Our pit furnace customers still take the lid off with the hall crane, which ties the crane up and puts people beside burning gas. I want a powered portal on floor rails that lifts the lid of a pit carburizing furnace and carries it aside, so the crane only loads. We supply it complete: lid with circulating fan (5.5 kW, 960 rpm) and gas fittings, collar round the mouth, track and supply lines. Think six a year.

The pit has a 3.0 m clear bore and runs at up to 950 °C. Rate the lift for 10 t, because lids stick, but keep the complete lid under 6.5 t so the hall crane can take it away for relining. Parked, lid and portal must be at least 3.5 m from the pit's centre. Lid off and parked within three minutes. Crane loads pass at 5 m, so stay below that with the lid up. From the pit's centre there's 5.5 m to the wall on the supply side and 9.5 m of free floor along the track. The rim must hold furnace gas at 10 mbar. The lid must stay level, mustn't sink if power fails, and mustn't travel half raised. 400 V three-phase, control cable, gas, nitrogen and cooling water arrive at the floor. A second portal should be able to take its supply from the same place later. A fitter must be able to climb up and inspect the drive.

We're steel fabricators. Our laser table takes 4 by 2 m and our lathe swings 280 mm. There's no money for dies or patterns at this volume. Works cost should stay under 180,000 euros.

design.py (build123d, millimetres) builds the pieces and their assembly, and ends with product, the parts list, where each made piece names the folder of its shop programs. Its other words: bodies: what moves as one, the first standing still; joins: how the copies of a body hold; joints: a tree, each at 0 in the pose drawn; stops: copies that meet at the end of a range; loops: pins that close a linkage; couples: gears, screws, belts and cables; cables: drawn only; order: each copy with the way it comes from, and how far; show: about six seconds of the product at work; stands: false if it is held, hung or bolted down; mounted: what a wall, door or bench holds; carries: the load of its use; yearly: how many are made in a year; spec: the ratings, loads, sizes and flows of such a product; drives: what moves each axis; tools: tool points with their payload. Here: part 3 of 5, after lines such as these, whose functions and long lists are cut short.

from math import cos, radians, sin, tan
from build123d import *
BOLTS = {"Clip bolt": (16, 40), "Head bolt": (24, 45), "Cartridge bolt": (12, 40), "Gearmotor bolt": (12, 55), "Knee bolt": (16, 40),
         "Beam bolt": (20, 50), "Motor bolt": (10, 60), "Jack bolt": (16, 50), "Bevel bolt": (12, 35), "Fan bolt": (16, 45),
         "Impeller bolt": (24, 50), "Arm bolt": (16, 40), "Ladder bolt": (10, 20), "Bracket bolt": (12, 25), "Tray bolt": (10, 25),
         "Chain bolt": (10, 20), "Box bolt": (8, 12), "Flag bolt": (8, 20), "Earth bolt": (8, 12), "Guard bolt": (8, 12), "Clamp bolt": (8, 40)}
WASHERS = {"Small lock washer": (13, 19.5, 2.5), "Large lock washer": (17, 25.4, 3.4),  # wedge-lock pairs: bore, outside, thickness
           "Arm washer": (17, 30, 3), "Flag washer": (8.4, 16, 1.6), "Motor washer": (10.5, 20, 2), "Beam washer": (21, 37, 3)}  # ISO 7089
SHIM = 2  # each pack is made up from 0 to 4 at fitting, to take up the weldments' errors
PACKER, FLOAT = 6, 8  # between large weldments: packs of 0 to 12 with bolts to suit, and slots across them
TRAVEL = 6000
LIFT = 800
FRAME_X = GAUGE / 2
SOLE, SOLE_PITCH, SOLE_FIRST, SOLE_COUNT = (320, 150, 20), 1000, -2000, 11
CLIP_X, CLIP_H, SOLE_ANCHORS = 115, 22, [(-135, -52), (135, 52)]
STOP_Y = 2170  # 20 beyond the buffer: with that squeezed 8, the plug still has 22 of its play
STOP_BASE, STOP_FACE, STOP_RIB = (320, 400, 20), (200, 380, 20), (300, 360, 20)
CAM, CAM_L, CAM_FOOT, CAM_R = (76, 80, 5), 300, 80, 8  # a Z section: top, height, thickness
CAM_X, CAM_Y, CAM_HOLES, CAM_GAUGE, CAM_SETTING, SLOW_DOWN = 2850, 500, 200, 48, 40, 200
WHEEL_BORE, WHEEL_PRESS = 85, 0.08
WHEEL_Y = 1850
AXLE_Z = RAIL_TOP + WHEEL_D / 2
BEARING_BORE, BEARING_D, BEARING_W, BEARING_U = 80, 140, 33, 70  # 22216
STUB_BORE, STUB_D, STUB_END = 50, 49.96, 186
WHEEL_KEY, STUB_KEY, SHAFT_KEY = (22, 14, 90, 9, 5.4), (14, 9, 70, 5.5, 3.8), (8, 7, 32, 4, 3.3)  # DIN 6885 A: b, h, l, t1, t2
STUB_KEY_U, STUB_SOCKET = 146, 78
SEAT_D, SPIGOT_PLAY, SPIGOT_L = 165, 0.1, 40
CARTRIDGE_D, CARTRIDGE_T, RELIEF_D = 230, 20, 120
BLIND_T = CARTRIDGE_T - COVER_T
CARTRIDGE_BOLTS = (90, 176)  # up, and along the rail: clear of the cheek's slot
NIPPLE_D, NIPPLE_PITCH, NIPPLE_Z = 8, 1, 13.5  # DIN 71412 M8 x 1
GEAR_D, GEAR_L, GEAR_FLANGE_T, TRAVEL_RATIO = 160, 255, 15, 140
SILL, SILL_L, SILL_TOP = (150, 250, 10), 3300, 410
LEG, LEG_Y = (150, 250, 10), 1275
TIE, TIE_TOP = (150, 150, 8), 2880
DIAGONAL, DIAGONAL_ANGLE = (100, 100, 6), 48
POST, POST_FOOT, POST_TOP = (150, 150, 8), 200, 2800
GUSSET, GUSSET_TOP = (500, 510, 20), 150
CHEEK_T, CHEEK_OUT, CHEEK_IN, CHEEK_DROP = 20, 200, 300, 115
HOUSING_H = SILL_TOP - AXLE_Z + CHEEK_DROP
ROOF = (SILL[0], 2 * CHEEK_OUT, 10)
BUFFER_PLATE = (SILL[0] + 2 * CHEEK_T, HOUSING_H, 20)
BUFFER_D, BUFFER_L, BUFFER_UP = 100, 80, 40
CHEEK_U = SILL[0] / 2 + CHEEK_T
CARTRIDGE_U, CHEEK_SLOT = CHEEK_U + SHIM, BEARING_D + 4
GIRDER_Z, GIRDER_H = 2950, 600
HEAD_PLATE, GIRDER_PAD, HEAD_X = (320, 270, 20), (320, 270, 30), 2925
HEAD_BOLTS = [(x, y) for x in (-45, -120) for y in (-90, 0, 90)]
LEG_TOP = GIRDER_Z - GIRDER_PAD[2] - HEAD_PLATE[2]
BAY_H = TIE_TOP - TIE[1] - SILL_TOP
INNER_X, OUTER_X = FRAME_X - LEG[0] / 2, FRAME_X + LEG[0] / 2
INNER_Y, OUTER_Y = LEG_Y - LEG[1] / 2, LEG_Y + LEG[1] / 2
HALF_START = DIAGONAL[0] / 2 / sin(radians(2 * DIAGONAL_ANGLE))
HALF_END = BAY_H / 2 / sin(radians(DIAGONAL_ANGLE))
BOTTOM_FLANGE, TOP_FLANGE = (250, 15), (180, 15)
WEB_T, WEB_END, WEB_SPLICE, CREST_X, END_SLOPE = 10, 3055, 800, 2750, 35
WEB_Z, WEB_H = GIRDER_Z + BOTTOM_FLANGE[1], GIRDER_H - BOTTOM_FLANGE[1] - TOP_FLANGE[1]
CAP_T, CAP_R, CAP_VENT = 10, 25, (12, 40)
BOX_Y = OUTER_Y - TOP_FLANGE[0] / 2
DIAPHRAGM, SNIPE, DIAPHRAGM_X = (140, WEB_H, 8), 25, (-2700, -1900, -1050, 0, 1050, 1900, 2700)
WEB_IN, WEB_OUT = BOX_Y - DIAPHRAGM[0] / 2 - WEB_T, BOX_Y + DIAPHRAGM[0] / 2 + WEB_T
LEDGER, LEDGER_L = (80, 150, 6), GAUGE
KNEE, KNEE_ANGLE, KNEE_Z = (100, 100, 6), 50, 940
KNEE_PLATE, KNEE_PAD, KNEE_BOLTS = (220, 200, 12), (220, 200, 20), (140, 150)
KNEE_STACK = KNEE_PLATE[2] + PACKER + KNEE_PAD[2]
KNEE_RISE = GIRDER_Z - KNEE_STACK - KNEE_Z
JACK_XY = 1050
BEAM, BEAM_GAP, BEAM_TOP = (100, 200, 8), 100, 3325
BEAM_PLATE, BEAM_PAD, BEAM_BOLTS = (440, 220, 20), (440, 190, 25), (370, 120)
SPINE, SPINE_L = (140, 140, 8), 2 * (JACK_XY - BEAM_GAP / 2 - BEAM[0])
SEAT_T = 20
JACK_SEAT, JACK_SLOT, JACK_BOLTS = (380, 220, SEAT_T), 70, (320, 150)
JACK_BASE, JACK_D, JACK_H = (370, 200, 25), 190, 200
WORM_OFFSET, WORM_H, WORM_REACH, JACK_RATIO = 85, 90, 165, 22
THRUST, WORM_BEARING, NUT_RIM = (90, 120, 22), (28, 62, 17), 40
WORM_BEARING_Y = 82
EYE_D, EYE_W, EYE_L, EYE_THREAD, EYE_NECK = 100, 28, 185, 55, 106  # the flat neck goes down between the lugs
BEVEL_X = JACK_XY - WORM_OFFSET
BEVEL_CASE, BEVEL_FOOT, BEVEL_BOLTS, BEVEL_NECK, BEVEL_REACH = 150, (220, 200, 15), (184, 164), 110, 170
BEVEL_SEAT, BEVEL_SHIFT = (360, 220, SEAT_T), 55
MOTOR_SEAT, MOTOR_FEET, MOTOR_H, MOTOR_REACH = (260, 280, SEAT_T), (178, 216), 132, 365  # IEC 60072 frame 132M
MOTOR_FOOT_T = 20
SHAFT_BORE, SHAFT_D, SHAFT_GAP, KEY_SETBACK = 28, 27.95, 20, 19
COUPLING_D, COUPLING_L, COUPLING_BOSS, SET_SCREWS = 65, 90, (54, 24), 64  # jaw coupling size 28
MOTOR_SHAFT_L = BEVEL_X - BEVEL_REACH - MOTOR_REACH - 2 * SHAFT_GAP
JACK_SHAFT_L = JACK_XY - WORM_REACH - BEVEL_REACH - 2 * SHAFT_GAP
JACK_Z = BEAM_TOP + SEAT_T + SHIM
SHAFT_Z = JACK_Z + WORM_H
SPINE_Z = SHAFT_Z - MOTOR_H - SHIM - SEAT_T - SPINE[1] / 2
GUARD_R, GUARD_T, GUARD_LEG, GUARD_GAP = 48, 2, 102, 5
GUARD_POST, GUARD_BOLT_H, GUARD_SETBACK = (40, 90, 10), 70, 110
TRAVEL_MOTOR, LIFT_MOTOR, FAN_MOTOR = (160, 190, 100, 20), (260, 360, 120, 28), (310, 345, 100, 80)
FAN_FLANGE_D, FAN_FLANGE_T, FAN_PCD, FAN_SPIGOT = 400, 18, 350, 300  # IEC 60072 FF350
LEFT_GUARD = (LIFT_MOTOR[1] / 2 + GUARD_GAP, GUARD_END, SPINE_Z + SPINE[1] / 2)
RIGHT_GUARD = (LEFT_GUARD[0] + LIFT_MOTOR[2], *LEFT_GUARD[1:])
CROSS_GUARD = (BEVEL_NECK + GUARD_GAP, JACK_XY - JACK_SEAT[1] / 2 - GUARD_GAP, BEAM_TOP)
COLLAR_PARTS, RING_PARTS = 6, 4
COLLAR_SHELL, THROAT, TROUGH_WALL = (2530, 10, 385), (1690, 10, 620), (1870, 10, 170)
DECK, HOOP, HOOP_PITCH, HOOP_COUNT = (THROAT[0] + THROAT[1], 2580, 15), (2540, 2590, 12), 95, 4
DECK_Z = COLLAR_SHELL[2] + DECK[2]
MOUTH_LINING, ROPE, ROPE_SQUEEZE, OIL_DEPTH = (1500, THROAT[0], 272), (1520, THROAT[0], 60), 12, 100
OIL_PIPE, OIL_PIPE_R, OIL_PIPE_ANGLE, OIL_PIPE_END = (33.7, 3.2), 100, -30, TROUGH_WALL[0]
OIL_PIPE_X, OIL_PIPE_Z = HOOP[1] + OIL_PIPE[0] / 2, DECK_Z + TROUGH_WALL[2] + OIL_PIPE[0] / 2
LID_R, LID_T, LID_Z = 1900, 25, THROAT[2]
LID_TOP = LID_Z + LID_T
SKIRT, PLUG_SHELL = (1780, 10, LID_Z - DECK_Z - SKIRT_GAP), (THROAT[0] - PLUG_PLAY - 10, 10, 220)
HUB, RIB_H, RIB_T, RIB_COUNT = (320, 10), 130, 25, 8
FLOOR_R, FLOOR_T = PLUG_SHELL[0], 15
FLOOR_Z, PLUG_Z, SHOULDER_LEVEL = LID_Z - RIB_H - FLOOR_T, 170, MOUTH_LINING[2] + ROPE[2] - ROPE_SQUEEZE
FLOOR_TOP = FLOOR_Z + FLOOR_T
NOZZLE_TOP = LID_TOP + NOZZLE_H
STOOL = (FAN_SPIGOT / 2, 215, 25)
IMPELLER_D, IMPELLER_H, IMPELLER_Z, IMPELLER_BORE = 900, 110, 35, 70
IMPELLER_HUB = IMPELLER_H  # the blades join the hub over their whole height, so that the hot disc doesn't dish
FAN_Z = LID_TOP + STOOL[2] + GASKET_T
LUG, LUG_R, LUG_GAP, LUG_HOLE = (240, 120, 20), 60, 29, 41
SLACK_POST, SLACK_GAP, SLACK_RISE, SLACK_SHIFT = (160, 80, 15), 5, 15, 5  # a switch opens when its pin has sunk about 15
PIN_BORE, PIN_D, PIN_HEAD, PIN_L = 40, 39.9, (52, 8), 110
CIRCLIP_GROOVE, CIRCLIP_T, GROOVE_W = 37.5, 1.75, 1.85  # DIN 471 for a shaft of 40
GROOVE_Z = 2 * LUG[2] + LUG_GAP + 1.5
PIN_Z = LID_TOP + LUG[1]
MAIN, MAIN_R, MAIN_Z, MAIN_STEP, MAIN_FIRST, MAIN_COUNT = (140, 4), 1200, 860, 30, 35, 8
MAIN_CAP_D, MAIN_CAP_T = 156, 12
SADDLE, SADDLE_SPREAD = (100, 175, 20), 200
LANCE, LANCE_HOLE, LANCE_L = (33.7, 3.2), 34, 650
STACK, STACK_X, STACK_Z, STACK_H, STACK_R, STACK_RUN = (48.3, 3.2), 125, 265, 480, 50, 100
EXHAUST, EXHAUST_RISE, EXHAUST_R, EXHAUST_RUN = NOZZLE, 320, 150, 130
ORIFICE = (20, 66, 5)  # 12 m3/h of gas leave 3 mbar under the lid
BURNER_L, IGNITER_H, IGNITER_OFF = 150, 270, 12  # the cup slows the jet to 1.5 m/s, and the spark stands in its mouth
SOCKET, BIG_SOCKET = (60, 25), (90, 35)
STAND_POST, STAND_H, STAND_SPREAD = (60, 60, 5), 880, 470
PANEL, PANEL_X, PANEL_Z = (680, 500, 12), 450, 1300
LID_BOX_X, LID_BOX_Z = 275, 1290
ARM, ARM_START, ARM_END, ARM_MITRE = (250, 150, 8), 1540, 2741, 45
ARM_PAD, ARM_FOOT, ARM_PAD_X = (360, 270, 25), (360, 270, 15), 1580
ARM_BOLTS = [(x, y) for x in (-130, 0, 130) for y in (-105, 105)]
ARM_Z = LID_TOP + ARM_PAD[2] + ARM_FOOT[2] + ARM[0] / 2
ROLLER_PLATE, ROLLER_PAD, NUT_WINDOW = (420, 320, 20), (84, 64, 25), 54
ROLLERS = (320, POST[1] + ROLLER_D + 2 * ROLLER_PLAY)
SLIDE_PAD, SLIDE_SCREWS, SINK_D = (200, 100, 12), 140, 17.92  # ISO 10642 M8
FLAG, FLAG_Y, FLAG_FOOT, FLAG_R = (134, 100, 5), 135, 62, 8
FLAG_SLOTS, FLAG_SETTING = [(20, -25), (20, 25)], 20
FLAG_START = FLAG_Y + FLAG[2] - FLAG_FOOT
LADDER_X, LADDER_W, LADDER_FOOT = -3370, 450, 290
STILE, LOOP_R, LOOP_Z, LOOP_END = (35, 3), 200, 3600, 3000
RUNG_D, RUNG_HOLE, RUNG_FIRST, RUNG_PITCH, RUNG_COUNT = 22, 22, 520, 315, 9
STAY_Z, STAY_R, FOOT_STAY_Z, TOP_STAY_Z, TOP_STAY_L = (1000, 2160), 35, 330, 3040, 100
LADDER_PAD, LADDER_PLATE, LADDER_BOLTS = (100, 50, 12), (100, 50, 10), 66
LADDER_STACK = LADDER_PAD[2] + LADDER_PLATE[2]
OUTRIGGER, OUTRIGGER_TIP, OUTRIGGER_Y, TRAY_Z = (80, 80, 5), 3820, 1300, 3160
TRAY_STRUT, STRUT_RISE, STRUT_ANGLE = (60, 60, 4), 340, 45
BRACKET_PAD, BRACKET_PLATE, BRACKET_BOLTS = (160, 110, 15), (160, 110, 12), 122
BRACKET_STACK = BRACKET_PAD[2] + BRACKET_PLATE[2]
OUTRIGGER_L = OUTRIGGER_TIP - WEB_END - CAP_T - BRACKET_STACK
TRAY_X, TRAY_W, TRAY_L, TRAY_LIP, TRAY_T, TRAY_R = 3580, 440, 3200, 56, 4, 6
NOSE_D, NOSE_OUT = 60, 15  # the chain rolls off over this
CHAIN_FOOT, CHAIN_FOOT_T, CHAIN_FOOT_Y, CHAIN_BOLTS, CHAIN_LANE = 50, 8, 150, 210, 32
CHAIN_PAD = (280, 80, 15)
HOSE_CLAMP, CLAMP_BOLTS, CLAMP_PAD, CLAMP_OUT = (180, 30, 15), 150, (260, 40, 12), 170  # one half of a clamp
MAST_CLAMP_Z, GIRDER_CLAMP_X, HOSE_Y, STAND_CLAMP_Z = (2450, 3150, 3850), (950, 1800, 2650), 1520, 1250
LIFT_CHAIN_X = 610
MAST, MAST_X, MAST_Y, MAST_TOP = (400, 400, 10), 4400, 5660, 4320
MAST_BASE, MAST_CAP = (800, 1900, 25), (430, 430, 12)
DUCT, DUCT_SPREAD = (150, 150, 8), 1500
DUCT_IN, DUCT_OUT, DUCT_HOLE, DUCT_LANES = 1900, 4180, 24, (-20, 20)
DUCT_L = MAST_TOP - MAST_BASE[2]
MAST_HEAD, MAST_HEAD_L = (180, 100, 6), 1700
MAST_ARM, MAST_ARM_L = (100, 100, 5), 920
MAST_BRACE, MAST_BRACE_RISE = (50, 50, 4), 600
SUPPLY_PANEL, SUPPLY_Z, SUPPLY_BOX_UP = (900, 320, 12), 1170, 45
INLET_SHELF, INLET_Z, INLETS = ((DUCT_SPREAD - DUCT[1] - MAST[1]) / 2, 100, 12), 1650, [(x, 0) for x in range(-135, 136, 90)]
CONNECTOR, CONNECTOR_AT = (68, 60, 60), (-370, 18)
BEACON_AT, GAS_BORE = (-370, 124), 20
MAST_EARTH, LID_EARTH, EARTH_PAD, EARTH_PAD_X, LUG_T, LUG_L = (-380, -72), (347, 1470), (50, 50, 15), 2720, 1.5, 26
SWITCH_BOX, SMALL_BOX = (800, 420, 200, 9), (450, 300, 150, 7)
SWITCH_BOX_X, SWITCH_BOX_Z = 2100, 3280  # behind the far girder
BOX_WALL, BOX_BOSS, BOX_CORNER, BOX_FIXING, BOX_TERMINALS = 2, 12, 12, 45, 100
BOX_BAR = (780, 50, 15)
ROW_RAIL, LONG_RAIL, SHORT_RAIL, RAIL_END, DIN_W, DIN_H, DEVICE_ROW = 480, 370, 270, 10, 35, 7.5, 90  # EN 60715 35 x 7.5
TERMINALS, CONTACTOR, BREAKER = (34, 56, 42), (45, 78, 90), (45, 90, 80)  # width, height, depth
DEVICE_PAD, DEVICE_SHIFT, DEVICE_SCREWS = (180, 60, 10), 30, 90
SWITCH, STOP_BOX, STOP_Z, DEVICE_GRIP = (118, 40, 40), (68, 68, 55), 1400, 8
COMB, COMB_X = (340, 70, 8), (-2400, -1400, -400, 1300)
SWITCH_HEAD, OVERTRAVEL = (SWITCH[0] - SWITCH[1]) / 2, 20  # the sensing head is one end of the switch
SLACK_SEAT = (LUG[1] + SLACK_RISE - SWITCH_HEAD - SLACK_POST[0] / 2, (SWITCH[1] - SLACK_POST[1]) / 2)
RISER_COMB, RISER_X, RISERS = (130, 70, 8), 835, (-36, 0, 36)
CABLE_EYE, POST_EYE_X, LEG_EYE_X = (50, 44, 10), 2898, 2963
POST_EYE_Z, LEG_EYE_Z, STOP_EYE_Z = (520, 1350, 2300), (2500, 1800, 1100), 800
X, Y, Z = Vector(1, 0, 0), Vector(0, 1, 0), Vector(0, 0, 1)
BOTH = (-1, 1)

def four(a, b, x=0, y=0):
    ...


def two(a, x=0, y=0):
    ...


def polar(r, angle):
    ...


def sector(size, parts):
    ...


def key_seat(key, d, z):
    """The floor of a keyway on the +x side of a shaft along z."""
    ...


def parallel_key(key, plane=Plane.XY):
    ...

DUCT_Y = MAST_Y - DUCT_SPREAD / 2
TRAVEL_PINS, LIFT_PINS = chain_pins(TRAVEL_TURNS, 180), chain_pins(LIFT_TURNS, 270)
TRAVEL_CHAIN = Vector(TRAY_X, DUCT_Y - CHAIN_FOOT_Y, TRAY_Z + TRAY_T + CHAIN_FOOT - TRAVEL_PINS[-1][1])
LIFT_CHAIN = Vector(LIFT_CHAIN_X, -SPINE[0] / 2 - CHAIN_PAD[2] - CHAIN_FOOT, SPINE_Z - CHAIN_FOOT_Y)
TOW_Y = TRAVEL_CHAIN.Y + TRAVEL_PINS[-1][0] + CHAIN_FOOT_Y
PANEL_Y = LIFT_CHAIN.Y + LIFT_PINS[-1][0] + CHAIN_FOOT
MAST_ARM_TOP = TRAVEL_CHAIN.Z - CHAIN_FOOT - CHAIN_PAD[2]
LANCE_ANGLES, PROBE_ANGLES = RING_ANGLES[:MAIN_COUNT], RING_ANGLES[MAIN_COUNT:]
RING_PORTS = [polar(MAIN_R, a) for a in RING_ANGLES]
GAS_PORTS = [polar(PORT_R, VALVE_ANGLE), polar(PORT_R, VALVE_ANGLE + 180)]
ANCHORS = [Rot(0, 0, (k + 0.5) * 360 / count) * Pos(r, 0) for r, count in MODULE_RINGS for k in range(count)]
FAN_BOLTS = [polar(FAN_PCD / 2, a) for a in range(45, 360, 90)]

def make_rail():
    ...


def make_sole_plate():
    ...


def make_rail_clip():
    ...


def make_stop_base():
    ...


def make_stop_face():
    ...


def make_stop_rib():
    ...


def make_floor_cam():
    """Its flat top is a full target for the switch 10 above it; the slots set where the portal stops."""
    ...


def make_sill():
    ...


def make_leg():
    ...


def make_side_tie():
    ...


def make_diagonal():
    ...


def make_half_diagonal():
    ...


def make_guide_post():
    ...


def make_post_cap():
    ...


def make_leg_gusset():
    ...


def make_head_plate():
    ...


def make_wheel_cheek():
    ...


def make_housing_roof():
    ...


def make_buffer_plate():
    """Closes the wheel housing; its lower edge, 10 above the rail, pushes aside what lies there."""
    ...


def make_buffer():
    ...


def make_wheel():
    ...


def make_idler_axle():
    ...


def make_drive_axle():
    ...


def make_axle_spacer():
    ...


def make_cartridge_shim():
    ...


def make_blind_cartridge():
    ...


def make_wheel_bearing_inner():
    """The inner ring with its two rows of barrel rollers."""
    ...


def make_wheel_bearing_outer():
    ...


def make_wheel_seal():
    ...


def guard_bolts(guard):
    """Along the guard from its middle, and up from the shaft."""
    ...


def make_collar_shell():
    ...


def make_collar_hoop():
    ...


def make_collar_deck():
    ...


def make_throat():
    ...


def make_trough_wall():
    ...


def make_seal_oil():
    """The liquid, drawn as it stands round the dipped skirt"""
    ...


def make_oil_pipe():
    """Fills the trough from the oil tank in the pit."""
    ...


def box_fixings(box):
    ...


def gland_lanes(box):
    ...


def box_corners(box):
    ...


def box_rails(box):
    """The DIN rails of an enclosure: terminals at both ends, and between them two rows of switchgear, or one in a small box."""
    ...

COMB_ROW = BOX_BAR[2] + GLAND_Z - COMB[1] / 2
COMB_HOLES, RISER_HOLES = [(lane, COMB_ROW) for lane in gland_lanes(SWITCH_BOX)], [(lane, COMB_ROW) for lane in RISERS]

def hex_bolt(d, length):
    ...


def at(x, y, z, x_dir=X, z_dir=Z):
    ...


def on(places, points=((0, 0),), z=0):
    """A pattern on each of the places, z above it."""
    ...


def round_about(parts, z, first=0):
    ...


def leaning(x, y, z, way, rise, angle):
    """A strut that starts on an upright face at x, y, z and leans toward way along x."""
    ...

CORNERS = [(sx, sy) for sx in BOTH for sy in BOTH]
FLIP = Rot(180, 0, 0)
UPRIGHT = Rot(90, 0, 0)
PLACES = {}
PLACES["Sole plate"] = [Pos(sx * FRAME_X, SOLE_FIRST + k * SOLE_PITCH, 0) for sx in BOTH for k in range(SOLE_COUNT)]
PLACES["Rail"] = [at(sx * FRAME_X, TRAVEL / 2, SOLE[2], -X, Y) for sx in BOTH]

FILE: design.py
PLACES["Rail clip"] = [sole * Rot(0, 0, a) * Pos(CLIP_X, 0, SOLE[2]) for sole in PLACES["Sole plate"] for a in (0, 180)]
PLACES["Clip bolt"] = on(PLACES["Rail clip"], z=CLIP_H)
STOPS = [at(sx * FRAME_X, TRAVEL / 2 + sy * (TRAVEL / 2 + STOP_Y), 0, X * sy) for sx, sy in CORNERS]
PLACES["Stop base"] = on(STOPS, [(0, STOP_BASE[1] / 2 - 60)])
PLACES["Stop face"] = [stop * at(0, STOP_FACE[2], STOP_BASE[2] + STOP_FACE[1] / 2, X, -Y) for stop in STOPS]
PLACES["Stop rib"] = [stop * at(-STOP_RIB[2] / 2, STOP_FACE[2], STOP_BASE[2], Y, X) for stop in STOPS]
PLACES["Floor cam"] = [at(sx * CAM_X, TRAVEL / 2 + sy * (TRAVEL / 2 + CAM_Y + CAM_L / 2 - SLOW_DOWN * (sx < 0)), 0, X * sx) for sx, sy in CORNERS]

# ---- Furnace collar
PLACES["Collar shell"] = round_about(COLLAR_PARTS, 0)
PLACES["Collar hoop"] = [p for k in range(HOOP_COUNT) for p in round_about(COLLAR_PARTS, k * HOOP_PITCH, 20)]
PLACES["Collar deck"] = round_about(COLLAR_PARTS, COLLAR_SHELL[2], 10)
PLACES["Throat"] = round_about(RING_PARTS, 0)
PLACES["Trough wall"] = round_about(RING_PARTS, DECK_Z)
PLACES["Mouth lining"] = [Pos(0, 0, 0)]
PLACES["Seal rope"] = [Pos(0, 0, MOUTH_LINING[2])]
PLACES["Seal oil"] = [Pos(0, 0, DECK_Z)]
PLACES["Oil pipe"] = [Rot(0, 0, OIL_PIPE_ANGLE) * at(OIL_PIPE_X, 0, 0, -X)]

# ---- Side frames
BAY_Z = SILL_TOP + BAY_H / 2
RUN, RISE = polar(1, DIAGONAL_ANGLE)
HALF_MIDDLE = (HALF_START + HALF_END) / 2
PLACES["Sill"] = [at(sx * FRAME_X, 0, SILL_TOP - SILL[1] / 2, X, Y) for sx in BOTH]
PLACES["Leg"] = [Pos(sx * FRAME_X, sy * LEG_Y, (SILL_TOP + LEG_TOP) / 2) for sx, sy in CORNERS]
PLACES["Side tie"] = [at(sx * FRAME_X, 0, TIE_TOP - TIE[1] / 2, X, Y) for sx in BOTH]
PLACES["Diagonal"] = [at(sx * FRAME_X, 0, BAY_Z, (0, -RISE, RUN), (0, RUN, RISE)) for sx in BOTH]
PLACES["Half diagonal"] = [at(sx * FRAME_X, -s * HALF_MIDDLE * RUN, BAY_Z + s * HALF_MIDDLE * RISE, (0, s * RISE, s * RUN), (0, -s * RUN, s * RISE)) for sx, s in CORNERS]
PLACES["Guide post"] = [Pos(sx * (INNER_X - POST[0] / 2), 0, (POST_FOOT + POST_TOP) / 2) for sx in BOTH]
PLACES["Post cap"] = on(PLACES["Guide post"], z=(POST_TOP - POST_FOOT) / 2)
PLACES["Leg gusset"] = on([at(sx * FRAME_X, sy * OUTER_Y, SILL_TOP, Y * sy, X * sy) for sx, sy in CORNERS], z=-GUSSET[2] / 2)
PLACES["Head plate"] = [at(sx * HEAD_X, sy * LEG_Y, LEG_TOP, X * sx) for sx, sy in CORNERS]
PLACES["Head bolt"] = [p * FLIP for p in on(PLACES["Head plate"], HEAD_BOLTS)]
PLACES["Wheel cheek"] = [at(sx * FRAME_X, sy * WHEEL_Y, AXLE_Z, Y * sy, X * sy) * Pos(0, 0, u) for sx, sy in CORNERS for u in (-CHEEK_U, CHEEK_U - CHEEK_T)]
PLACES["Housing roof"] = [Pos(sx * FRAME_X, sy * WHEEL_Y, SILL_TOP - ROOF[2]) for sx, sy in CORNERS]
PLACES["Buffer plate"] = [at(sx * FRAME_X, sy * (WHEEL_Y + CHEEK_OUT), SILL_TOP - HOUSING_H / 2, X * -sy, Y * sy) for sx, sy in CORNERS]
PLACES["Buffer"] = on(PLACES["Buffer plate"], [(0, BUFFER_UP)], BUFFER_PLATE[2])

# ---- Wheel sets; the far wheels are driven
AXLES = [at(sx * FRAME_X, sy * WHEEL_Y, AXLE_Z, Z, X * -sx) for sx, sy in CORNERS]
AXLE_ENDS = [end for axle in AXLES for end in (axle * FLIP, axle)]
PLACES["Wheel"] = PLACES["Axle spacer"] = AXLES
PLACES["Idler axle"], PLACES["Drive axle"] = AXLES[0::2], AXLES[1::2]
PLACES["Wheel key"] = [axle * key_seat(WHEEL_KEY, WHEEL_BORE, 0).location for axle in AXLES]
PLACES["Gearbox key"] = [axle * key_seat(STUB_KEY, STUB_BORE, STUB_KEY_U).location for axle in PLACES["Drive axle"]]
PLACES["Wheel bearing inner"] = PLACES["Wheel bearing outer"] = on(AXLE_ENDS, z=BEARING_U)
PLACES["Wheel seal"] = on(AXLE_ENDS, z=CARTRIDGE_U - SPIGOT_L)
PLACES["Cartridge shim"] = on(AXLE_ENDS, z=CHEEK_U)
PLACES["Blind cartridge"] = on([end for k, end in enumerate(AXLE_ENDS) if k % 4 < 3], z=CARTRIDGE_U)
PLACES["Drive cartridge"] = on(PLACES["Drive axle"], z=CARTRIDGE_U)
PLACES["Cartridge cover"] = on(PLACES["Blind cartridge"], z=BLIND_T)
PLACES["Cartridge bolt"] = on(PLACES["Blind cartridge"], four(*CARTRIDGE_BOLTS), CARTRIDGE_T)
PLACES["Grease nipple"] = [end * (Pos(0, 0, CARTRIDGE_U + CARTRIDGE_T) if k % 4 < 3 else at(CARTRIDGE_D / 2, 0, CARTRIDGE_U + NIPPLE_Z, Y, X)) for k, end in enumerate(AXLE_ENDS)]
PLACES["Travel gear case"] = PLACES["Travel gear output"] = on(PLACES["Drive cartridge"], z=CARTRIDGE_T)
PLACES["Gearmotor bolt"] = on(PLACES["Travel gear case"], four(*CARTRIDGE_BOLTS), GEAR_FLANGE_T)
PLACES["Travel motor"] = PLACES["Travel stator"] = PLACES["Travel rotor"] = PLACES["Travel brake"] = on(PLACES["Travel gear case"], z=GEAR_L)

# ---- Girders and knee braces
GIRDERS = [Rot(0, 0, 180), Rot(0, 0, 0)]
PLACES["Bottom flange"] = [g * at(0, LEG_Y, GIRDER_Z + BOTTOM_FLANGE[1] / 2, Y, X) for g in GIRDERS]
PLACES["Flange end"] = [at(sx * (CREST_X + OUTER_X) / 2, sy * LEG_Y, GIRDER_Z + BOTTOM_FLANGE[1] / 2, Y, X) for sy, sx in CORNERS]
PLACES["Top flange"] = [g * at(0, BOX_Y, GIRDER_Z + GIRDER_H - TOP_FLANGE[1] / 2, Y, X) for g in GIRDERS]
WEBS = [g * at(0, BOX_Y + s * (DIAPHRAGM[0] + WEB_T) / 2, WEB_Z, X * -s, Y * s) for g in GIRDERS for s in BOTH]
PLACES["Long web"] = on(WEBS, z=-WEB_T / 2)
PLACES["Short web"] = on([w * Rot(0, 180, 0) for w in WEBS], z=-WEB_T / 2)
PLACES["Diaphragm"] = [g * at(x - DIAPHRAGM[2] / 2, BOX_Y, WEB_Z + WEB_H / 2, Y, X) for g in GIRDERS for x in DIAPHRAGM_X]
PLACES["Girder cap"] = [at(sx * WEB_END, sy * BOX_Y, WEB_Z, X * sx) for sy, sx in CORNERS]
PLACES["Ledger"] = [g * at(0, WEB_IN - LEDGER[0] / 2, WEB_Z + LEDGER[1] / 2, Y, X) for g in GIRDERS]
PLACES["Ledger cap"] = on([end for p in PLACES["Ledger"] for end in (p, p * FLIP)], z=LEDGER_L / 2)
PLACES["Girder pad"] = [at(sx * HEAD_X, sy * LEG_Y, GIRDER_Z - GIRDER_PAD[2], X * sx) for sy, sx in CORNERS]
KNEE_TOP_X = INNER_X - KNEE_STACK - KNEE_RISE / tan(radians(KNEE_ANGLE))
PLACES["Knee brace"] = [leaning(sx * (INNER_X - KNEE_STACK), sy * LEG_Y, KNEE_Z, -sx, KNEE_RISE, KNEE_ANGLE) for sx, sy in CORNERS]
PLACES["Knee pad"] = [p for sx, sy in CORNERS for p in (at(sx * INNER_X, sy * LEG_Y, KNEE_Z, Z, X * -sx), at(sx * KNEE_TOP_X, sy * LEG_Y, GIRDER_Z, X, -Z))]
PLACES["Knee shim"] = on(PLACES["Knee pad"], z=KNEE_PAD[2])
PLACES["Knee plate"] = on(PLACES["Knee shim"], z=PACKER)
PLACES["Knee bolt"] = on(PLACES["Knee pad"], four(*KNEE_BOLTS), KNEE_STACK)

# ---- Lift
BEAM_Z = BEAM_TOP - BEAM[1] / 2
PLACES["Cross beam"] = [at(sx * (JACK_XY + s * (BEAM_GAP + BEAM[0]) / 2), 0, BEAM_Z, X, Y) for sx, s in CORNERS]
PLACES["Beam pad"] = [at(sx * JACK_XY, sy * WEB_IN, BEAM_Z, X, Y * -sy) for sx, sy in CORNERS]
PLACES["Beam shim"] = on(PLACES["Beam pad"], z=BEAM_PAD[2])
PLACES["Beam plate"] = on(PLACES["Beam shim"], z=PACKER)
PLACES["Beam bolt"] = on(PLACES["Beam plate"], four(*BEAM_BOLTS), BEAM_PLATE[2])
PLACES["Spine"] = [at(0, 0, SPINE_Z, -Y, X)]
PLACES["Jack seat"] = [at(sx * JACK_XY, sy * JACK_XY, BEAM_TOP, X * sy) for sx, sy in CORNERS]
PLACES["Gearbox seat"] = [at(sx * (BEVEL_X + BEVEL_SHIFT), 0, BEAM_TOP, X * sx) for sx in BOTH]
PLACES["Motor seat"] = [Pos(0, 0, SHAFT_Z - MOTOR_H - SHIM - SEAT_T)]
PLACES["Motor bolt"] = [p * FLIP for p in on(PLACES["Motor seat"], four(*MOTOR_FEET))]
PLACES["Motor shim"] = on(PLACES["Motor seat"], z=SEAT_T)
PLACES["Motor washer"] = on(PLACES["Motor shim"], four(*MOTOR_FEET), SHIM + MOTOR_FOOT_T)
PLACES["Motor nut"] = on(PLACES["Motor washer"], z=WASHERS["Motor washer"][2])
PLACES["Lift motor"] = PLACES["Lift stator"] = PLACES["Lift rotor"] = PLACES["Lift brake"] = [at(-LIFT_MOTOR[1] / 2, 0, SHAFT_Z, Y, X)]
PLACES["Jack housing"] = PLACES["Jack nut"] = [at(sx * JACK_XY, sy * JACK_XY, JACK_Z, X * sx) for sx, sy in CORNERS]
PLACES["Jack shim"] = on(PLACES["Jack seat"], z=SEAT_T)
PLACES["Jack bolt"] = on(PLACES["Jack housing"], four(*JACK_BOLTS), JACK_BASE[2])
PLACES["Jack thrust bearing"] = [jack * Pos(0, 0, WORM_H + z) for jack in PLACES["Jack housing"] for z in (-NUT_RIM / 2 - THRUST[2], NUT_RIM / 2)]
PLACES["Jack worm"] = [at(sx * BEVEL_X, sy * JACK_XY, SHAFT_Z, Z, Y) for sx, sy in CORNERS]
PLACES["Jack worm bearing"] = on([p for worm in PLACES["Jack worm"] for p in (worm, worm * FLIP)], z=WORM_BEARING_Y)
# The two bevel gearboxes are of opposite hand: both crown wheels lie toward +y, so the cross shafts turn against each other, as the facing jacks need.
BEVELS = ("Left bevel", "Bevel")
for sx, unit in zip(BOTH, BEVELS):
    pinion, crown = at(sx * BEVEL_X, 0, SHAFT_Z, Y, X * -sx), at(sx * BEVEL_X, 0, SHAFT_Z, Z, Y)
    PLACES[f"{unit} case"], PLACES[f"{unit} input"], PLACES[f"{unit} output"] = [at(sx * BEVEL_X, 0, JACK_Z, X * sx)], [pinion], [crown]
    PLACES[f"{unit} bearing"] = on([pinion, crown, crown * FLIP], z=WORM_BEARING_Y)
PLACES["Gearbox shim"] = on(PLACES["Left bevel case"] + PLACES["Bevel case"], z=-SHIM)
PLACES["Bevel bolt"] = on(PLACES["Gearbox shim"], four(*BEVEL_BOLTS), SHIM + BEVEL_FOOT[2])
PLACES["Short line shaft"] = [at(sx * (MOTOR_REACH + SHAFT_GAP + MOTOR_SHAFT_L / 2), 0, SHAFT_Z, Y, X * sx) for sx in BOTH]
PLACES["Long line shaft"] = [at(sx * BEVEL_X, sy * (BEVEL_REACH + SHAFT_GAP + JACK_SHAFT_L / 2), SHAFT_Z, Z, Y * sy) for sx, sy in CORNERS]
LINE_SHAFTS = [(p, MOTOR_SHAFT_L) for p in PLACES["Short line shaft"]] + [(p, JACK_SHAFT_L) for p in PLACES["Long line shaft"]]
PLACES["Shaft key"] = [p * key_seat(SHAFT_KEY, SHAFT_BORE, s * (length / 2 - KEY_SETBACK)).location for p, length in LINE_SHAFTS for s in BOTH]
PLACES["Coupling spider"] = [p * Pos(0, 0, s * (length + SHAFT_GAP) / 2) for p, length in LINE_SHAFTS for s in BOTH]
PLACES["Coupling"] = [hub for p in PLACES["Coupling spider"] for hub in (p * FLIP, p)]
PLACES["Set screw"] = [p * at(COUPLING_BOSS[0] / 2, 0, SET_SCREWS / 2, Z, X) for p in PLACES["Coupling"]]
GUARDS = {"Left guard": LEFT_GUARD, "Right guard": RIGHT_GUARD, "Cross guard": CROSS_GUARD}
PLACES["Left guard"] = [Pos(-sum(LEFT_GUARD[:2]) / 2, 0, SHAFT_Z)]
PLACES["Right guard"] = [Pos(sum(RIGHT_GUARD[:2]) / 2, 0, SHAFT_Z)]
PLACES["Cross guard"] = [at(sx * BEVEL_X, sy * sum(CROSS_GUARD[:2]) / 2, SHAFT_Z, Y * sx) for sx, sy in CORNERS]
PLACES["Guard bolt"] = [p * at(x, GUARD_R + GUARD_T, z, -X, Y) for name, guard in GUARDS.items() for p in PLACES[name] for x, z in guard_bolts(guard)]
PLACES["Guard post"] = on(PLACES["Guard bolt"], [(0, GUARD_POST[1] / 2 - GUARD_BOLT_H)], -GUARD_T - GUARD_POST[2])
PLACES["Rod end"] = [at(sx * JACK_XY, sy * JACK_XY, PIN_Z, (sx, sy, 0)) for sx, sy in CORNERS]
PLACES["Hanger nut"] = on(PLACES["Rod end"], z=EYE_L)
PLACES["Jack screw"] = on(PLACES["Rod end"], z=EYE_L - EYE_THREAD)
PLACES["Hanger pin"] = on([eye * UPRIGHT for eye in PLACES["Rod end"]], z=-LUG_GAP / 2 - LUG[2])
PLACES["Circlip"] = on(PLACES["Hanger pin"], z=GROOVE_Z + (GROOVE_W - CIRCLIP_T) / 2)

# ---- Lid
PLACES["Lid plate"] = round_about(2, LID_Z)
PLACES["Lid floor"] = round_about(2, FLOOR_Z)
PLACES["Lid rim"] = round_about(RING_PARTS, LID_TOP, 20)
PLACES["Lid hub"] = round_about(1, LID_Z - RIB_H, 180 / RIB_COUNT)
PLACES["Lid rib"] = [p * at((FLOOR_R + HUB[0] / 2) / 2, RIB_T / 2, 0, X, -Y) for p in round_about(RIB_COUNT, LID_Z - RIB_H / 2)]
PLACES["Plug shell"] = round_about(RING_PARTS, LID_Z - PLUG_SHELL[2], 20)
PLACES["Lid skirt"] = round_about(RING_PARTS, LID_Z - SKIRT[2], 20)
PLACES["Lining"] = [Pos(0, 0, PLUG_Z)]
PLACES["Lining anchor"] = PLACES["Module yoke"] = [Pos(0, 0, FLOOR_Z) * place for place in ANCHORS]
PLACES["Shaft sleeve"] = [Pos(0, 0, FLOOR_TOP)]
PLACES["Nozzle"] = on(PLACES["Shaft sleeve"], RING_PORTS + GAS_PORTS[:1])
PLACES["Lifting lug"] = [eye * UPRIGHT * Pos(0, LID_TOP - PIN_Z, u) for eye in PLACES["Rod end"] for u in (-LUG_GAP / 2 - LUG[2], LUG_GAP / 2)]
PLACES["Slack switch"] = [pin * at(-SWITCH[2] / 2 - SLACK_SHIFT, SLACK_RISE - SWITCH_HEAD, PIN_L + SLACK_GAP + SWITCH[1] / 2, Y, X) for pin in PLACES["Hanger pin"]]

PLACES["Slack post"] = on(PLACES["Slack switch"], [(-SLACK_SEAT[0], -SLACK_SEAT[1])], -SLACK_POST[2])
PLACES["Fan stool"] = [Pos(0, 0, LID_TOP)]
PLACES["Fan gasket"] = on(PLACES["Fan stool"], z=STOOL[2])
PLACES["Fan motor"] = PLACES["Fan stator"] = PLACES["Fan rotor"] = [Pos(0, 0, FAN_Z)]
PLACES["Fan bolt"] = on(PLACES["Fan motor"], FAN_BOLTS, FAN_FLANGE_T)
PLACES["Impeller"] = [Pos(0, 0, IMPELLER_Z)]
PLACES["Impeller bolt"] = [Pos(0, 0, IMPELLER_Z + IMPELLER_H - IMPELLER_HUB) * FLIP]
for unit, motor in (("Travel", TRAVEL_MOTOR), ("Lift", LIFT_MOTOR), ("Fan", FAN_MOTOR)):
    PLACES[f"{unit} motor bearing"] = [p * Pos(0, 0, z) for p in PLACES[f"{unit} motor"] for z in (4, motor[1] - motor[0] / 10)]
PLACES["Gas main"] = [Rot(0, 0, a) * at(MAIN_R, 0, MAIN_Z, X, Y) for a in LANCE_ANGLES]
PLACES["Saddle"] = [Rot(0, 0, a) * at(MAIN_R, s * SADDLE_SPREAD + SADDLE[2] / 2, LID_TOP, X, -Y) for a in LANCE_ANGLES for s in BOTH]
PLACES["Lance"] = [Pos(*polar(MAIN_R, a), MAIN_Z - 60 - LANCE_L) for a in LANCE_ANGLES]
PLACES["Lance collar"] = [Pos(*polar(MAIN_R, a), 0) * half for a in LANCE_ANGLES for half in round_about(2, NOZZLE_TOP, a + 90)]
PLACES["Main cap"] = [Rot(0, 0, a + s * MAIN_STEP / 2) * at(MAIN_R / cos(radians(MAIN_STEP / 2)), 0, MAIN_Z, Z, Y * s) for a, s in ((LANCE_ANGLES[0], -1), (LANCE_ANGLES[-1], 1))]
PLACES["Purge valve"] = on(PLACES["Main cap"][1:], z=MAIN_CAP_T)
PLACES["Exhaust"] = [at(*GAS_PORTS[1], FLOOR_TOP, -Y)]
PLACES["Exhaust orifice"] = [p * at(EXHAUST_R + EXHAUST_RUN, 0, EXHAUST_RISE + EXHAUST_R, Y, X) for p in PLACES["Exhaust"]]
PLACES["Burner cup"] = on(PLACES["Exhaust orifice"], z=ORIFICE[2])
FLAME = (PLACES["Burner cup"][0] * Pos(0, 0, BURNER_L + IGNITER_OFF)).position
PLACES["Valve socket"] = [Pos(*GAS_PORTS[0], NOZZLE_TOP)]
PLACES["Pressure valve"] = on(PLACES["Valve socket"], z=BIG_SOCKET[1])
PLACES["Vent stack"] = on(PLACES["Pressure valve"], [(STACK_X, 0)], STACK_Z)
PLACES["Weld socket"] = [Rot(0, 0, a) * Pos(MAIN_R, 0, NOZZLE_TOP) for a in PROBE_ANGLES] + [Pos(FLAME.X, FLAME.Y, LID_TOP)]
PLACES["Igniter"] = on(PLACES["Weld socket"][4:], z=SOCKET[1])
PLACES["Thermocouple"] = on(PLACES["Weld socket"][:3], z=SOCKET[1])
PLACES["Oxygen probe"] = on(PLACES["Weld socket"][3:4], z=SOCKET[1])
PLACES["Stand post"] = [Pos(PANEL_X + s * STAND_SPREAD / 2 - 30, PANEL_Y + PANEL[2] + STAND_POST[1] / 2, LID_TOP + STAND_H / 2) for s in BOTH]
PLACES["Stand cap"] = on(PLACES["Stand post"], z=STAND_H / 2)
PLACES["Stand panel"] = [at(PANEL_X, PANEL_Y + PANEL[2], PANEL_Z, X, -Y)]

# ---- Lid guides
PLACES["Arm pad"] = [g * Pos(ARM_PAD_X, 0, LID_TOP) for g in GIRDERS]
PLACES["Arm foot"] = on(PLACES["Arm pad"], z=ARM_PAD[2])
PLACES["Arm bolt"] = on(PLACES["Arm foot"], ARM_BOLTS, ARM_FOOT[2])
PLACES["Guide arm"] = [g * at((ARM_START + ARM_END) / 2, 0, ARM_Z, Z, X) for g in GIRDERS]
PLACES["Arm cap"] = [p * Rot(0, -ARM_MITRE, 0) * FLIP for p in on(PLACES["Guide arm"], z=(ARM_START - ARM_END) / 2)]
PLACES["Roller plate"] = [g * at(ARM_END, 0, ARM_Z, Z, X) for g in GIRDERS]
PLACES["Roller pad"] = on(PLACES["Roller plate"], four(*ROLLERS), ROLLER_PLATE[2])
PLACES["Roller stud"] = PLACES["Guide roller"] = on(PLACES["Roller pad"], z=ROLLER_PAD[2])
PLACES["Roller nut"] = [p * FLIP for p in PLACES["Roller pad"]]
PLACES["Slide pad"] = on(PLACES["Roller plate"], z=ROLLER_PLATE[2])
PLACES["Pad screw"] = on(PLACES["Slide pad"], two(SLIDE_SCREWS), SLIDE_PAD[2] - 1)
PLACES["Switch flag"] = [g * at(ARM_END + ROLLER_PLATE[2], FLAG_START, ARM_Z, Y, X) for g in GIRDERS]
PLACES["Flag bolt"] = on(PLACES["Switch flag"], FLAG_SLOTS, FLAG[2])

# ---- Ladder
STILE_Y = {s: -LEG_Y + s * LADDER_W / 2 for s in BOTH}
PLACES["Stile"] = [Pos(LADDER_X, STILE_Y[s], 0) for s in BOTH]
PLACES["Stile cap"] = [stile * Pos(x, 0, z) * FLIP for stile in PLACES["Stile"] for x, z in ((0, LADDER_FOOT), (2 * LOOP_R, LOOP_END))]
PLACES["Rung"] = [at(LADDER_X, STILE_Y[-1] - STILE[0] / 2, RUNG_FIRST + k * RUNG_PITCH, X, Y) for k in range(RUNG_COUNT)]
PLACES["Ladder stay"] = [at(LADDER_X, STILE_Y[s], z, Y * -s, X) for s in BOTH for z in STAY_Z]
PLACES["Ladder pad"] = ([at(-FRAME_X, -LEG_Y + s * LEG[1] / 2, z, Z, Y * s) for s in BOTH for z in STAY_Z]
                        + [at(-OUTER_X, STILE_Y[s], FOOT_STAY_Z, Z, -X) for s in BOTH]
                        + [at(LADDER_X + 2 * LOOP_R, -y, TOP_STAY_Z, Z, Y * s) for s, y in ((-1, WEB_OUT), (1, WEB_IN - LEDGER[0]))])
PLACES["Ladder plate"] = on(PLACES["Ladder pad"], z=LADDER_PAD[2])
PLACES["Ladder bolt"] = on(PLACES["Ladder pad"], two(LADDER_BOLTS), LADDER_STACK)
PLACES["Foot stay"] = on(PLACES["Ladder pad"][4:6], z=LADDER_STACK)
PLACES["Top stay"] = on(PLACES["Ladder pad"][6:], z=LADDER_STACK)

# ---- Chain tray
OUTRIGGER_Z, STRUT_Z = TRAY_Z - OUTRIGGER[1] / 2, TRAY_Z - OUTRIGGER[1] - STRUT_RISE
PLACES["Outrigger"] = [at(OUTRIGGER_TIP - OUTRIGGER_L / 2, s * OUTRIGGER_Y, OUTRIGGER_Z, Y, X) for s in BOTH]
PLACES["Outrigger cap"] = on(PLACES["Outrigger"], z=OUTRIGGER_L / 2)
PLACES["Tray strut"] = [leaning(OUTER_X + BRACKET_STACK, s * OUTRIGGER_Y, STRUT_Z, 1, STRUT_RISE, STRUT_ANGLE) for s in BOTH]
PLACES["Bracket pad"] = [at(x, s * OUTRIGGER_Y, z, Y, X) for s in BOTH for x, z in ((WEB_END + CAP_T, OUTRIGGER_Z), (OUTER_X, STRUT_Z))]
PLACES["Bracket plate"] = on(PLACES["Bracket pad"], z=BRACKET_PAD[2])
PLACES["Bracket bolt"] = on(PLACES["Bracket pad"], two(BRACKET_BOLTS), BRACKET_STACK)
PLACES["Tray"] = [Pos(TRAY_X, -OUTER_Y, TRAY_Z)]
PLACES["Tray nose"] = [at(TRAY_X - TRAY_W / 2, -OUTER_Y - NOSE_OUT, TRAY_Z + TRAY_T - NOSE_D / 2, Y, X)]

# ---- Mast; its second post and arm are for the next portal's chain
DUCT_FACE = MAST_X - DUCT[0] / 2
PLACES["Mast base"] = [Pos(MAST_X, MAST_Y, 0)]
PLACES["Mast"] = on(PLACES["Mast base"], z=MAST_BASE[2] + (DUCT_L - MAST_CAP[2]) / 2)
PLACES["Mast cap"] = on(PLACES["Mast base"], z=MAST_TOP - MAST_CAP[2])
PLACES["Duct post"] = [Pos(MAST_X, MAST_Y + s * DUCT_SPREAD / 2, MAST_TOP - DUCT_L / 2) for s in BOTH]
PLACES["Mast head"] = [at(MAST_X, MAST_Y, MAST_TOP + MAST_HEAD[1] / 2, X, Y)]
PLACES["Mast arm"] = [at(DUCT_FACE - MAST_ARM_L / 2, MAST_Y + s * DUCT_SPREAD / 2, MAST_ARM_TOP - MAST_ARM[1] / 2, Y, X) for s in BOTH]
PLACES["Mast head cap"] = on([end for p in PLACES["Mast head"] for end in (p, p * FLIP)], z=MAST_HEAD_L / 2)
PLACES["Mast arm cap"] = on([p * FLIP for p in PLACES["Mast arm"]], z=MAST_ARM_L / 2)
PLACES["Mast brace"] = [leaning(DUCT_FACE, MAST_Y + s * DUCT_SPREAD / 2, MAST_ARM_TOP - MAST_ARM[1] - MAST_BRACE_RISE, -1, MAST_BRACE_RISE, STRUT_ANGLE) for s in BOTH]
PLACES["Supply panel"] = [at(MAST_X + DUCT[0] / 2, DUCT_Y, SUPPLY_Z, Z, X)]
PLACES["Inlet shelf"] = [at(MAST_X, DUCT_Y + (DUCT[1] + INLET_SHELF[0]) / 2, INLET_Z, Y)]
PLACES["Weld socket"] += (on(PLACES["Supply panel"], [BEACON_AT], SUPPLY_PANEL[2]) + on(PLACES["Inlet shelf"], INLETS, INLET_SHELF[2])
                          + [p * FLIP for p in on(PLACES["Inlet shelf"], INLETS)])
PLACES["Gas valve"] = on(PLACES["Main cap"][:1], z=MAIN_CAP_T) + on([PLACES["Weld socket"][6] * Rot(0, 0, -90)], z=SOCKET[1])
PLACES["Hose union"] = on(PLACES["Weld socket"][7:10], z=SOCKET[1])
PLACES["Beacon"] = on(PLACES["Weld socket"][5:6], z=SOCKET[1])

# ---- Drag chains
CHAINS = {"travel": [Pos(TRAVEL_CHAIN + (0, y, z)) * Rot(heading, 0, 0) for y, z, heading in TRAVEL_PINS],
          "lift": [Pos(LIFT_CHAIN + (0, y, z)) * Rot(heading, 0, 0) for y, z, heading in LIFT_PINS]}
PLACES["Chain link"] = [pin for pins in CHAINS.values() for pin in pins[:-1]]
PLACES["Chain fixed end"] = [pins[0] for pins in CHAINS.values()]
PLACES["Chain moving end"] = [pins[-1] for pins in CHAINS.values()]
PLACES["Chain pad"] = on(PLACES["Chain fixed end"], [(0, -CHAIN_FOOT_Y)], CHAIN_FOOT) + [Pos(TRAY_X, TOW_Y, TRAY_Z - CHAIN_PAD[2])]
TOW_BOLTS = on(PLACES["Chain moving end"], two(CHAIN_BOLTS, y=CHAIN_FOOT_Y), CHAIN_FOOT_T - CHAIN_FOOT)
PLACES["Tray bolt"] = TOW_BOLTS[:2]
PLACES["Chain bolt"] = [p * FLIP for p in on(PLACES["Chain fixed end"], two(CHAIN_BOLTS, y=-CHAIN_FOOT_Y), CHAIN_FOOT - CHAIN_FOOT_T)] + TOW_BOLTS[2:]

# ---- Hose clamps, each from the root of its pad: up the mast, behind and under the far girder, and on the lid's stand
LIFT_HOSES_X, HOSE_RISE = LIFT_CHAIN_X - CHAIN_LANE, CLAMP_PAD[2] + HOSE_CLAMP[2]
STAND_BACK = PANEL_Y + PANEL[2] + STAND_POST[1]
CLAMPS = ([at(MAST_X - HOSE_RISE, DUCT_Y + DUCT[1] / 2, z, Y, X) for z in MAST_CLAMP_Z] + [at(x, HOSE_Y - CLAMP_OUT, GIRDER_Z, Y, -Z) for x in GIRDER_CLAMP_X]
          + [at(LIFT_HOSES_X - CLAMP_OUT, LEG_Y, GIRDER_Z, X, -Z), at(LIFT_HOSES_X + CLAMP_OUT, STAND_BACK, STAND_CLAMP_Z, -X, Y)])
PLACES["Clamp pad"] = on(CLAMPS, [(CLAMP_PAD[0] / 2, 0)])
PLACES["Hose clamp"] = [half for p in on(CLAMPS, [(CLAMP_OUT, 0)], HOSE_RISE) for half in (p * FLIP, p)]
PLACES["Clamp bolt"] = on(CLAMPS, two(CLAMP_BOLTS, CLAMP_OUT), HOSE_RISE + HOSE_CLAMP[2])

# ---- Electrics
MAIN_BOX = at(SWITCH_BOX_X, WEB_OUT + BOX_BAR[2], SWITCH_BOX_Z, -X, Y)
LID_BOX = at(LID_BOX_X, PANEL_Y, LID_BOX_Z, Z, -Y)
SUPPLY_BOX = PLACES["Supply panel"][0] * Pos(SUPPLY_BOX_UP, 0, SUPPLY_PANEL[2])
BOXES = [(LID_BOX, SMALL_BOX), (SUPPLY_BOX, SMALL_BOX), (MAIN_BOX, SWITCH_BOX)]
PLACES["Switch box"], PLACES["Junction box"] = [MAIN_BOX], [LID_BOX, SUPPLY_BOX]
PLACES["Switch box cover"] = on(PLACES["Switch box"], z=SWITCH_BOX[2])
PLACES["Junction box cover"] = on(PLACES["Junction box"], z=SMALL_BOX[2])
PLACES["Box bar"] = on([MAIN_BOX], [(0, s * box_fixings(SWITCH_BOX)[1] / 2) for s in BOTH], -BOX_BAR[2])
PLACES["Box bolt"] = [p for place, box in BOXES for p in on([place], four(*box_fixings(box)), BOX_WALL)]
PLACES["Cover screw"] = [p for place, box in BOXES for p in on([place], box_corners(box), box[2] + BOX_WALL)]
PLACES["Short DIN rail"] = [LID_BOX * rail for rail in box_rails(SMALL_BOX)] + [SUPPLY_BOX * rail for rail in box_rails(SMALL_BOX)[:2]]
PLACES["Long DIN rail"] = [MAIN_BOX * rail for rail in box_rails(SWITCH_BOX)[:2]]
PLACES["Row DIN rail"] = [MAIN_BOX * rail for rail in box_rails(SWITCH_BOX)[2:]]
DIN_RAILS = {"Short DIN rail": SHORT_RAIL, "Long DIN rail": LONG_RAIL, "Row DIN rail": ROW_RAIL}
PLACES["DIN rail screw"] = [p for name, length in DIN_RAILS.items() for p in on(PLACES[name], two(length - 2 * RAIL_END), 1)]
PLACES["Terminal block"] = [p for place, box in BOXES for rail in box_rails(box)[:2] for p in on([place * rail], [(lane, 0) for lane in gland_lanes(box)], DIN_H)]
LOWER_ROW, UPPER_ROW = PLACES["Row DIN rail"]
DEVICE_PITCH = CONTACTOR[0] + 2
PLACES["Contactor"] = on([LOWER_ROW], [((k - 4.5) * DEVICE_PITCH, 0) for k in range(10)], DIN_H)
PLACES["Motor breaker"] = on([UPPER_ROW], [((k - 4.5) * DEVICE_PITCH, 0) for k in range(4)], DIN_H)
for name, slot in (("Load monitor", -0.5), ("Power supply", 0.5), ("Safety relay", 1.5), ("Remote IO", 3.5)):
    PLACES[name] = on([UPPER_ROW], [(slot * DEVICE_PITCH, 0)], DIN_H)
for name, slot in (("Lid IO", -1), ("Burner control", 1.5)):
    PLACES[name] = on(PLACES["Short DIN rail"][2:3], [(slot * DEVICE_PITCH, 0)], DIN_H)
SWITCH_X, STOP_X = INNER_X - 50, FRAME_X + 20
OVER_SPINE, LEG_CABLE_Y, STOP_CABLE_Y = SPINE_Z + SPINE[1] / 2 + 22, OUTER_Y + CABLE_EYE[1] / 2, INNER_Y - CABLE_EYE[1] / 2
SWITCH_SEATS = [p for sx in BOTH for p in (*[at(sx * INNER_X, sy * CAM_Y, CAM[1] + 10 + SWITCH[0] / 2, Z, X * -sx) for sy in BOTH],
                                           *[at(sx * SWITCH_X, sx * POST[1] / 2, ARM_Z + SWITCH_HEAD + z, Z, Y * sx)
                                             for z in (-FLAG[1] / 2, FLAG[1] / 2 + LIFT + OVERTRAVEL * (sx < 0))])]
STOP_SEATS = [at(sx * STOP_X, y, STOP_Z, Z, Y) for sx, y in ((-1, OUTER_Y), (1, OUTER_Y), (-1, -INNER_Y))]  # the third is at the ladder
PLACES["Device pad"] = on(SWITCH_SEATS + STOP_SEATS, [(DEVICE_SHIFT, 0)])
PLACES["Limit switch"] = on(SWITCH_SEATS, z=DEVICE_PAD[2])
PLACES["Emergency stop"] = on(STOP_SEATS, z=DEVICE_PAD[2])
PLACES["Supply connector"] = [p * Rot(0, 0, 90) for p in on(PLACES["Supply panel"], [CONNECTOR_AT], SUPPLY_PANEL[2])]
PLACES["Device screw"] = on(PLACES["Limit switch"] + PLACES["Emergency stop"] + PLACES["Slack switch"] + PLACES["Supply connector"], two(DEVICE_SCREWS), DEVICE_GRIP)
PLACES["Cable comb"] = [at(x, WEB_OUT + COMB[1] / 2, SWITCH_BOX_Z, Z, -X) for x in COMB_X]
PLACES["Riser comb"] = [at(RISER_X, LEG_Y, GIRDER_Z - RISER_COMB[1] / 2, X, Y), at(RISER_X, 700, OVER_SPINE - COMB_ROW, X, -Y)]
PLACES["Cable eye"] = ([Pos(sx * POST_EYE_X, sy * (POST[1] + CABLE_EYE[1]) / 2, z) for sx, sy in CORNERS for z in POST_EYE_Z]
                       + [Pos(sx * x, LEG_CABLE_Y, z) for sx in BOTH for x, count in ((LEG_EYE_X, 3), (STOP_X, 2)) for z in LEG_EYE_Z[:count]]
                       + [Pos(-LEG_EYE_X, sy * STOP_CABLE_Y, STOP_EYE_Z) for sy in BOTH])
EARTH_LANE = 6
PLACES["Earth pad"] = [at(EARTH_PAD_X, WEB_OUT, SWITCH_BOX_Z + gland_lanes(SWITCH_BOX)[EARTH_LANE], -X, Y)]
PLACES["Earth lug"] = ([at(LID_EARTH[0], PANEL_Y + PANEL[2], LID_EARTH[1], Z, Y)] + on(PLACES["Supply panel"], [MAST_EARTH], SUPPLY_PANEL[2])
                       + on(PLACES["Earth pad"], z=EARTH_PAD[2]))
PLACES["Earth bolt"] = on(PLACES["Earth lug"], z=LUG_T)
PLACES["Cable grommet"] = (on(PLACES["Cable comb"], COMB_HOLES, COMB[2]) + on(PLACES["Riser comb"], RISER_HOLES, RISER_COMB[2]) + on(PLACES["Cable eye"], z=CABLE_EYE[2])
                           + [at(MAST_X + DUCT[0] / 2, DUCT_Y + lane, DUCT_IN, Y, X) for lane in DUCT_LANES]
                           + [at(MAST_X + lane, DUCT_Y + DUCT[1] / 2, DUCT_OUT, X, Y) for lane in DUCT_LANES])

# ---- Washers lift their bolts
UNDER_HEADS = {"Small lock washer": ("Cartridge bolt", "Gearmotor bolt", "Bevel bolt"), "Large lock washer": ("Jack bolt", "Fan bolt"),
               "Arm washer": ("Arm bolt", "Knee bolt"), "Flag washer": ("Flag bolt",), "Beam washer": ("Beam bolt",)}
for washer, bolts in UNDER_HEADS.items():
    PLACES[washer] = [p for bolt in bolts for p in PLACES[bolt]]
    PLACES |= {bolt: on(PLACES[bolt], z=WASHERS[washer][2]) for bolt in bolts}


def copies(piece, name):
    return [place * piece for place in PLACES[name]]


if __name__ == "__main__":
    assembly = Compound(children=[
        *copies(make_sole_plate(), "Sole plate"),  # Sole plate
        *copies(make_rail(), "Rail"),  # Rail
        *copies(make_rail_clip(), "Rail clip"),  # Rail clip
        *copies(hex_bolt(*BOLTS["Clip bolt"]), "Clip bolt"),  # Clip bolt
        *copies(make_stop_base(), "Stop base"),  # Stop base
        *copies(make_stop_face(), "Stop face"),  # Stop face
        *copies(make_stop_rib(), "Stop rib"),  # Stop rib
        *copies(make_floor_cam(), "Floor cam"),  # Floor cam
        *copies(make_collar_shell(), "Collar shell"),  # Collar shell
        *copies(make_collar_hoop(), "Collar hoop"),  # Collar hoop
        *copies(make_collar_deck(), "Collar deck"),  # Collar deck
        *copies(make_throat(), "Throat"),  # Throat
        *copies(make_trough_wall(), "Trough wall"),  # Trough wall
        *copies(make_oil_pipe(), "Oil pipe"),  # Oil pipe
        *copies(sector(MOUTH_LINING, 1), "Mouth lining"),  # Mouth lining
        *copies(make_seal_oil(), "Seal oil"),  # Seal oil
        *copies(sector(ROPE, 1), "Seal rope"),  # Seal rope
        *copies(make_sill(), "Sill"),  # Sill
        *copies(make_leg(), "Leg"),  # Leg
        *copies(make_side_tie(), "Side tie"),  # Side tie
        *copies(make_diagonal(), "Diagonal"),  # Diagonal
        *copies(make_half_diagonal(), "Half diagonal"),  # Half diagonal
        *copies(make_guide_post(), "Guide post"),  # Guide post
        *copies(make_post_cap(), "Post cap"),  # Post cap
        *copies(make_leg_gusset(), "Leg gusset"),  # Leg gusset
        *copies(make_head_plate(), "Head plate"),  # Head plate
        *copies(hex_bolt(*BOLTS["Head bolt"]), "Head bolt"),  # Head bolt
        *copies(make_wheel_cheek(), "Wheel cheek"),  # Wheel cheek

        *copies(make_housing_roof(), "Housing roof"),  # Housing roof
        *copies(make_buffer_plate(), "Buffer plate"),  # Buffer plate
        *copies(make_buffer(), "Buffer"),  # Buffer
        *copies(make_wheel(), "Wheel"),  # Wheel
        *copies(make_axle_spacer(), "Axle spacer"),  # Axle spacer
        *copies(make_idler_axle(), "Idler axle"),  # Idler axle
        *copies(make_drive_axle(), "Drive axle"),  # Drive axle
        *copies(parallel_key(WHEEL_KEY), "Wheel key"),  # Wheel key
        *copies(parallel_key(STUB_KEY), "Gearbox key"),  # Gearbox key
        *copies(make_wheel_bearing_inner(), "Wheel bearing inner"),  # Wheel bearing inner
        *copies(make_wheel_bearing_outer(), "Wheel bearing outer"),  # Wheel bearing outer
        *copies(make_wheel_seal(), "Wheel seal"),  # Wheel seal
        *copies(make_cartridge_shim(), "Cartridge shim"),  # Cartridge shim
        *copies(make_blind_cartridge(), "Blind cartridge"),  # Blind cartridge
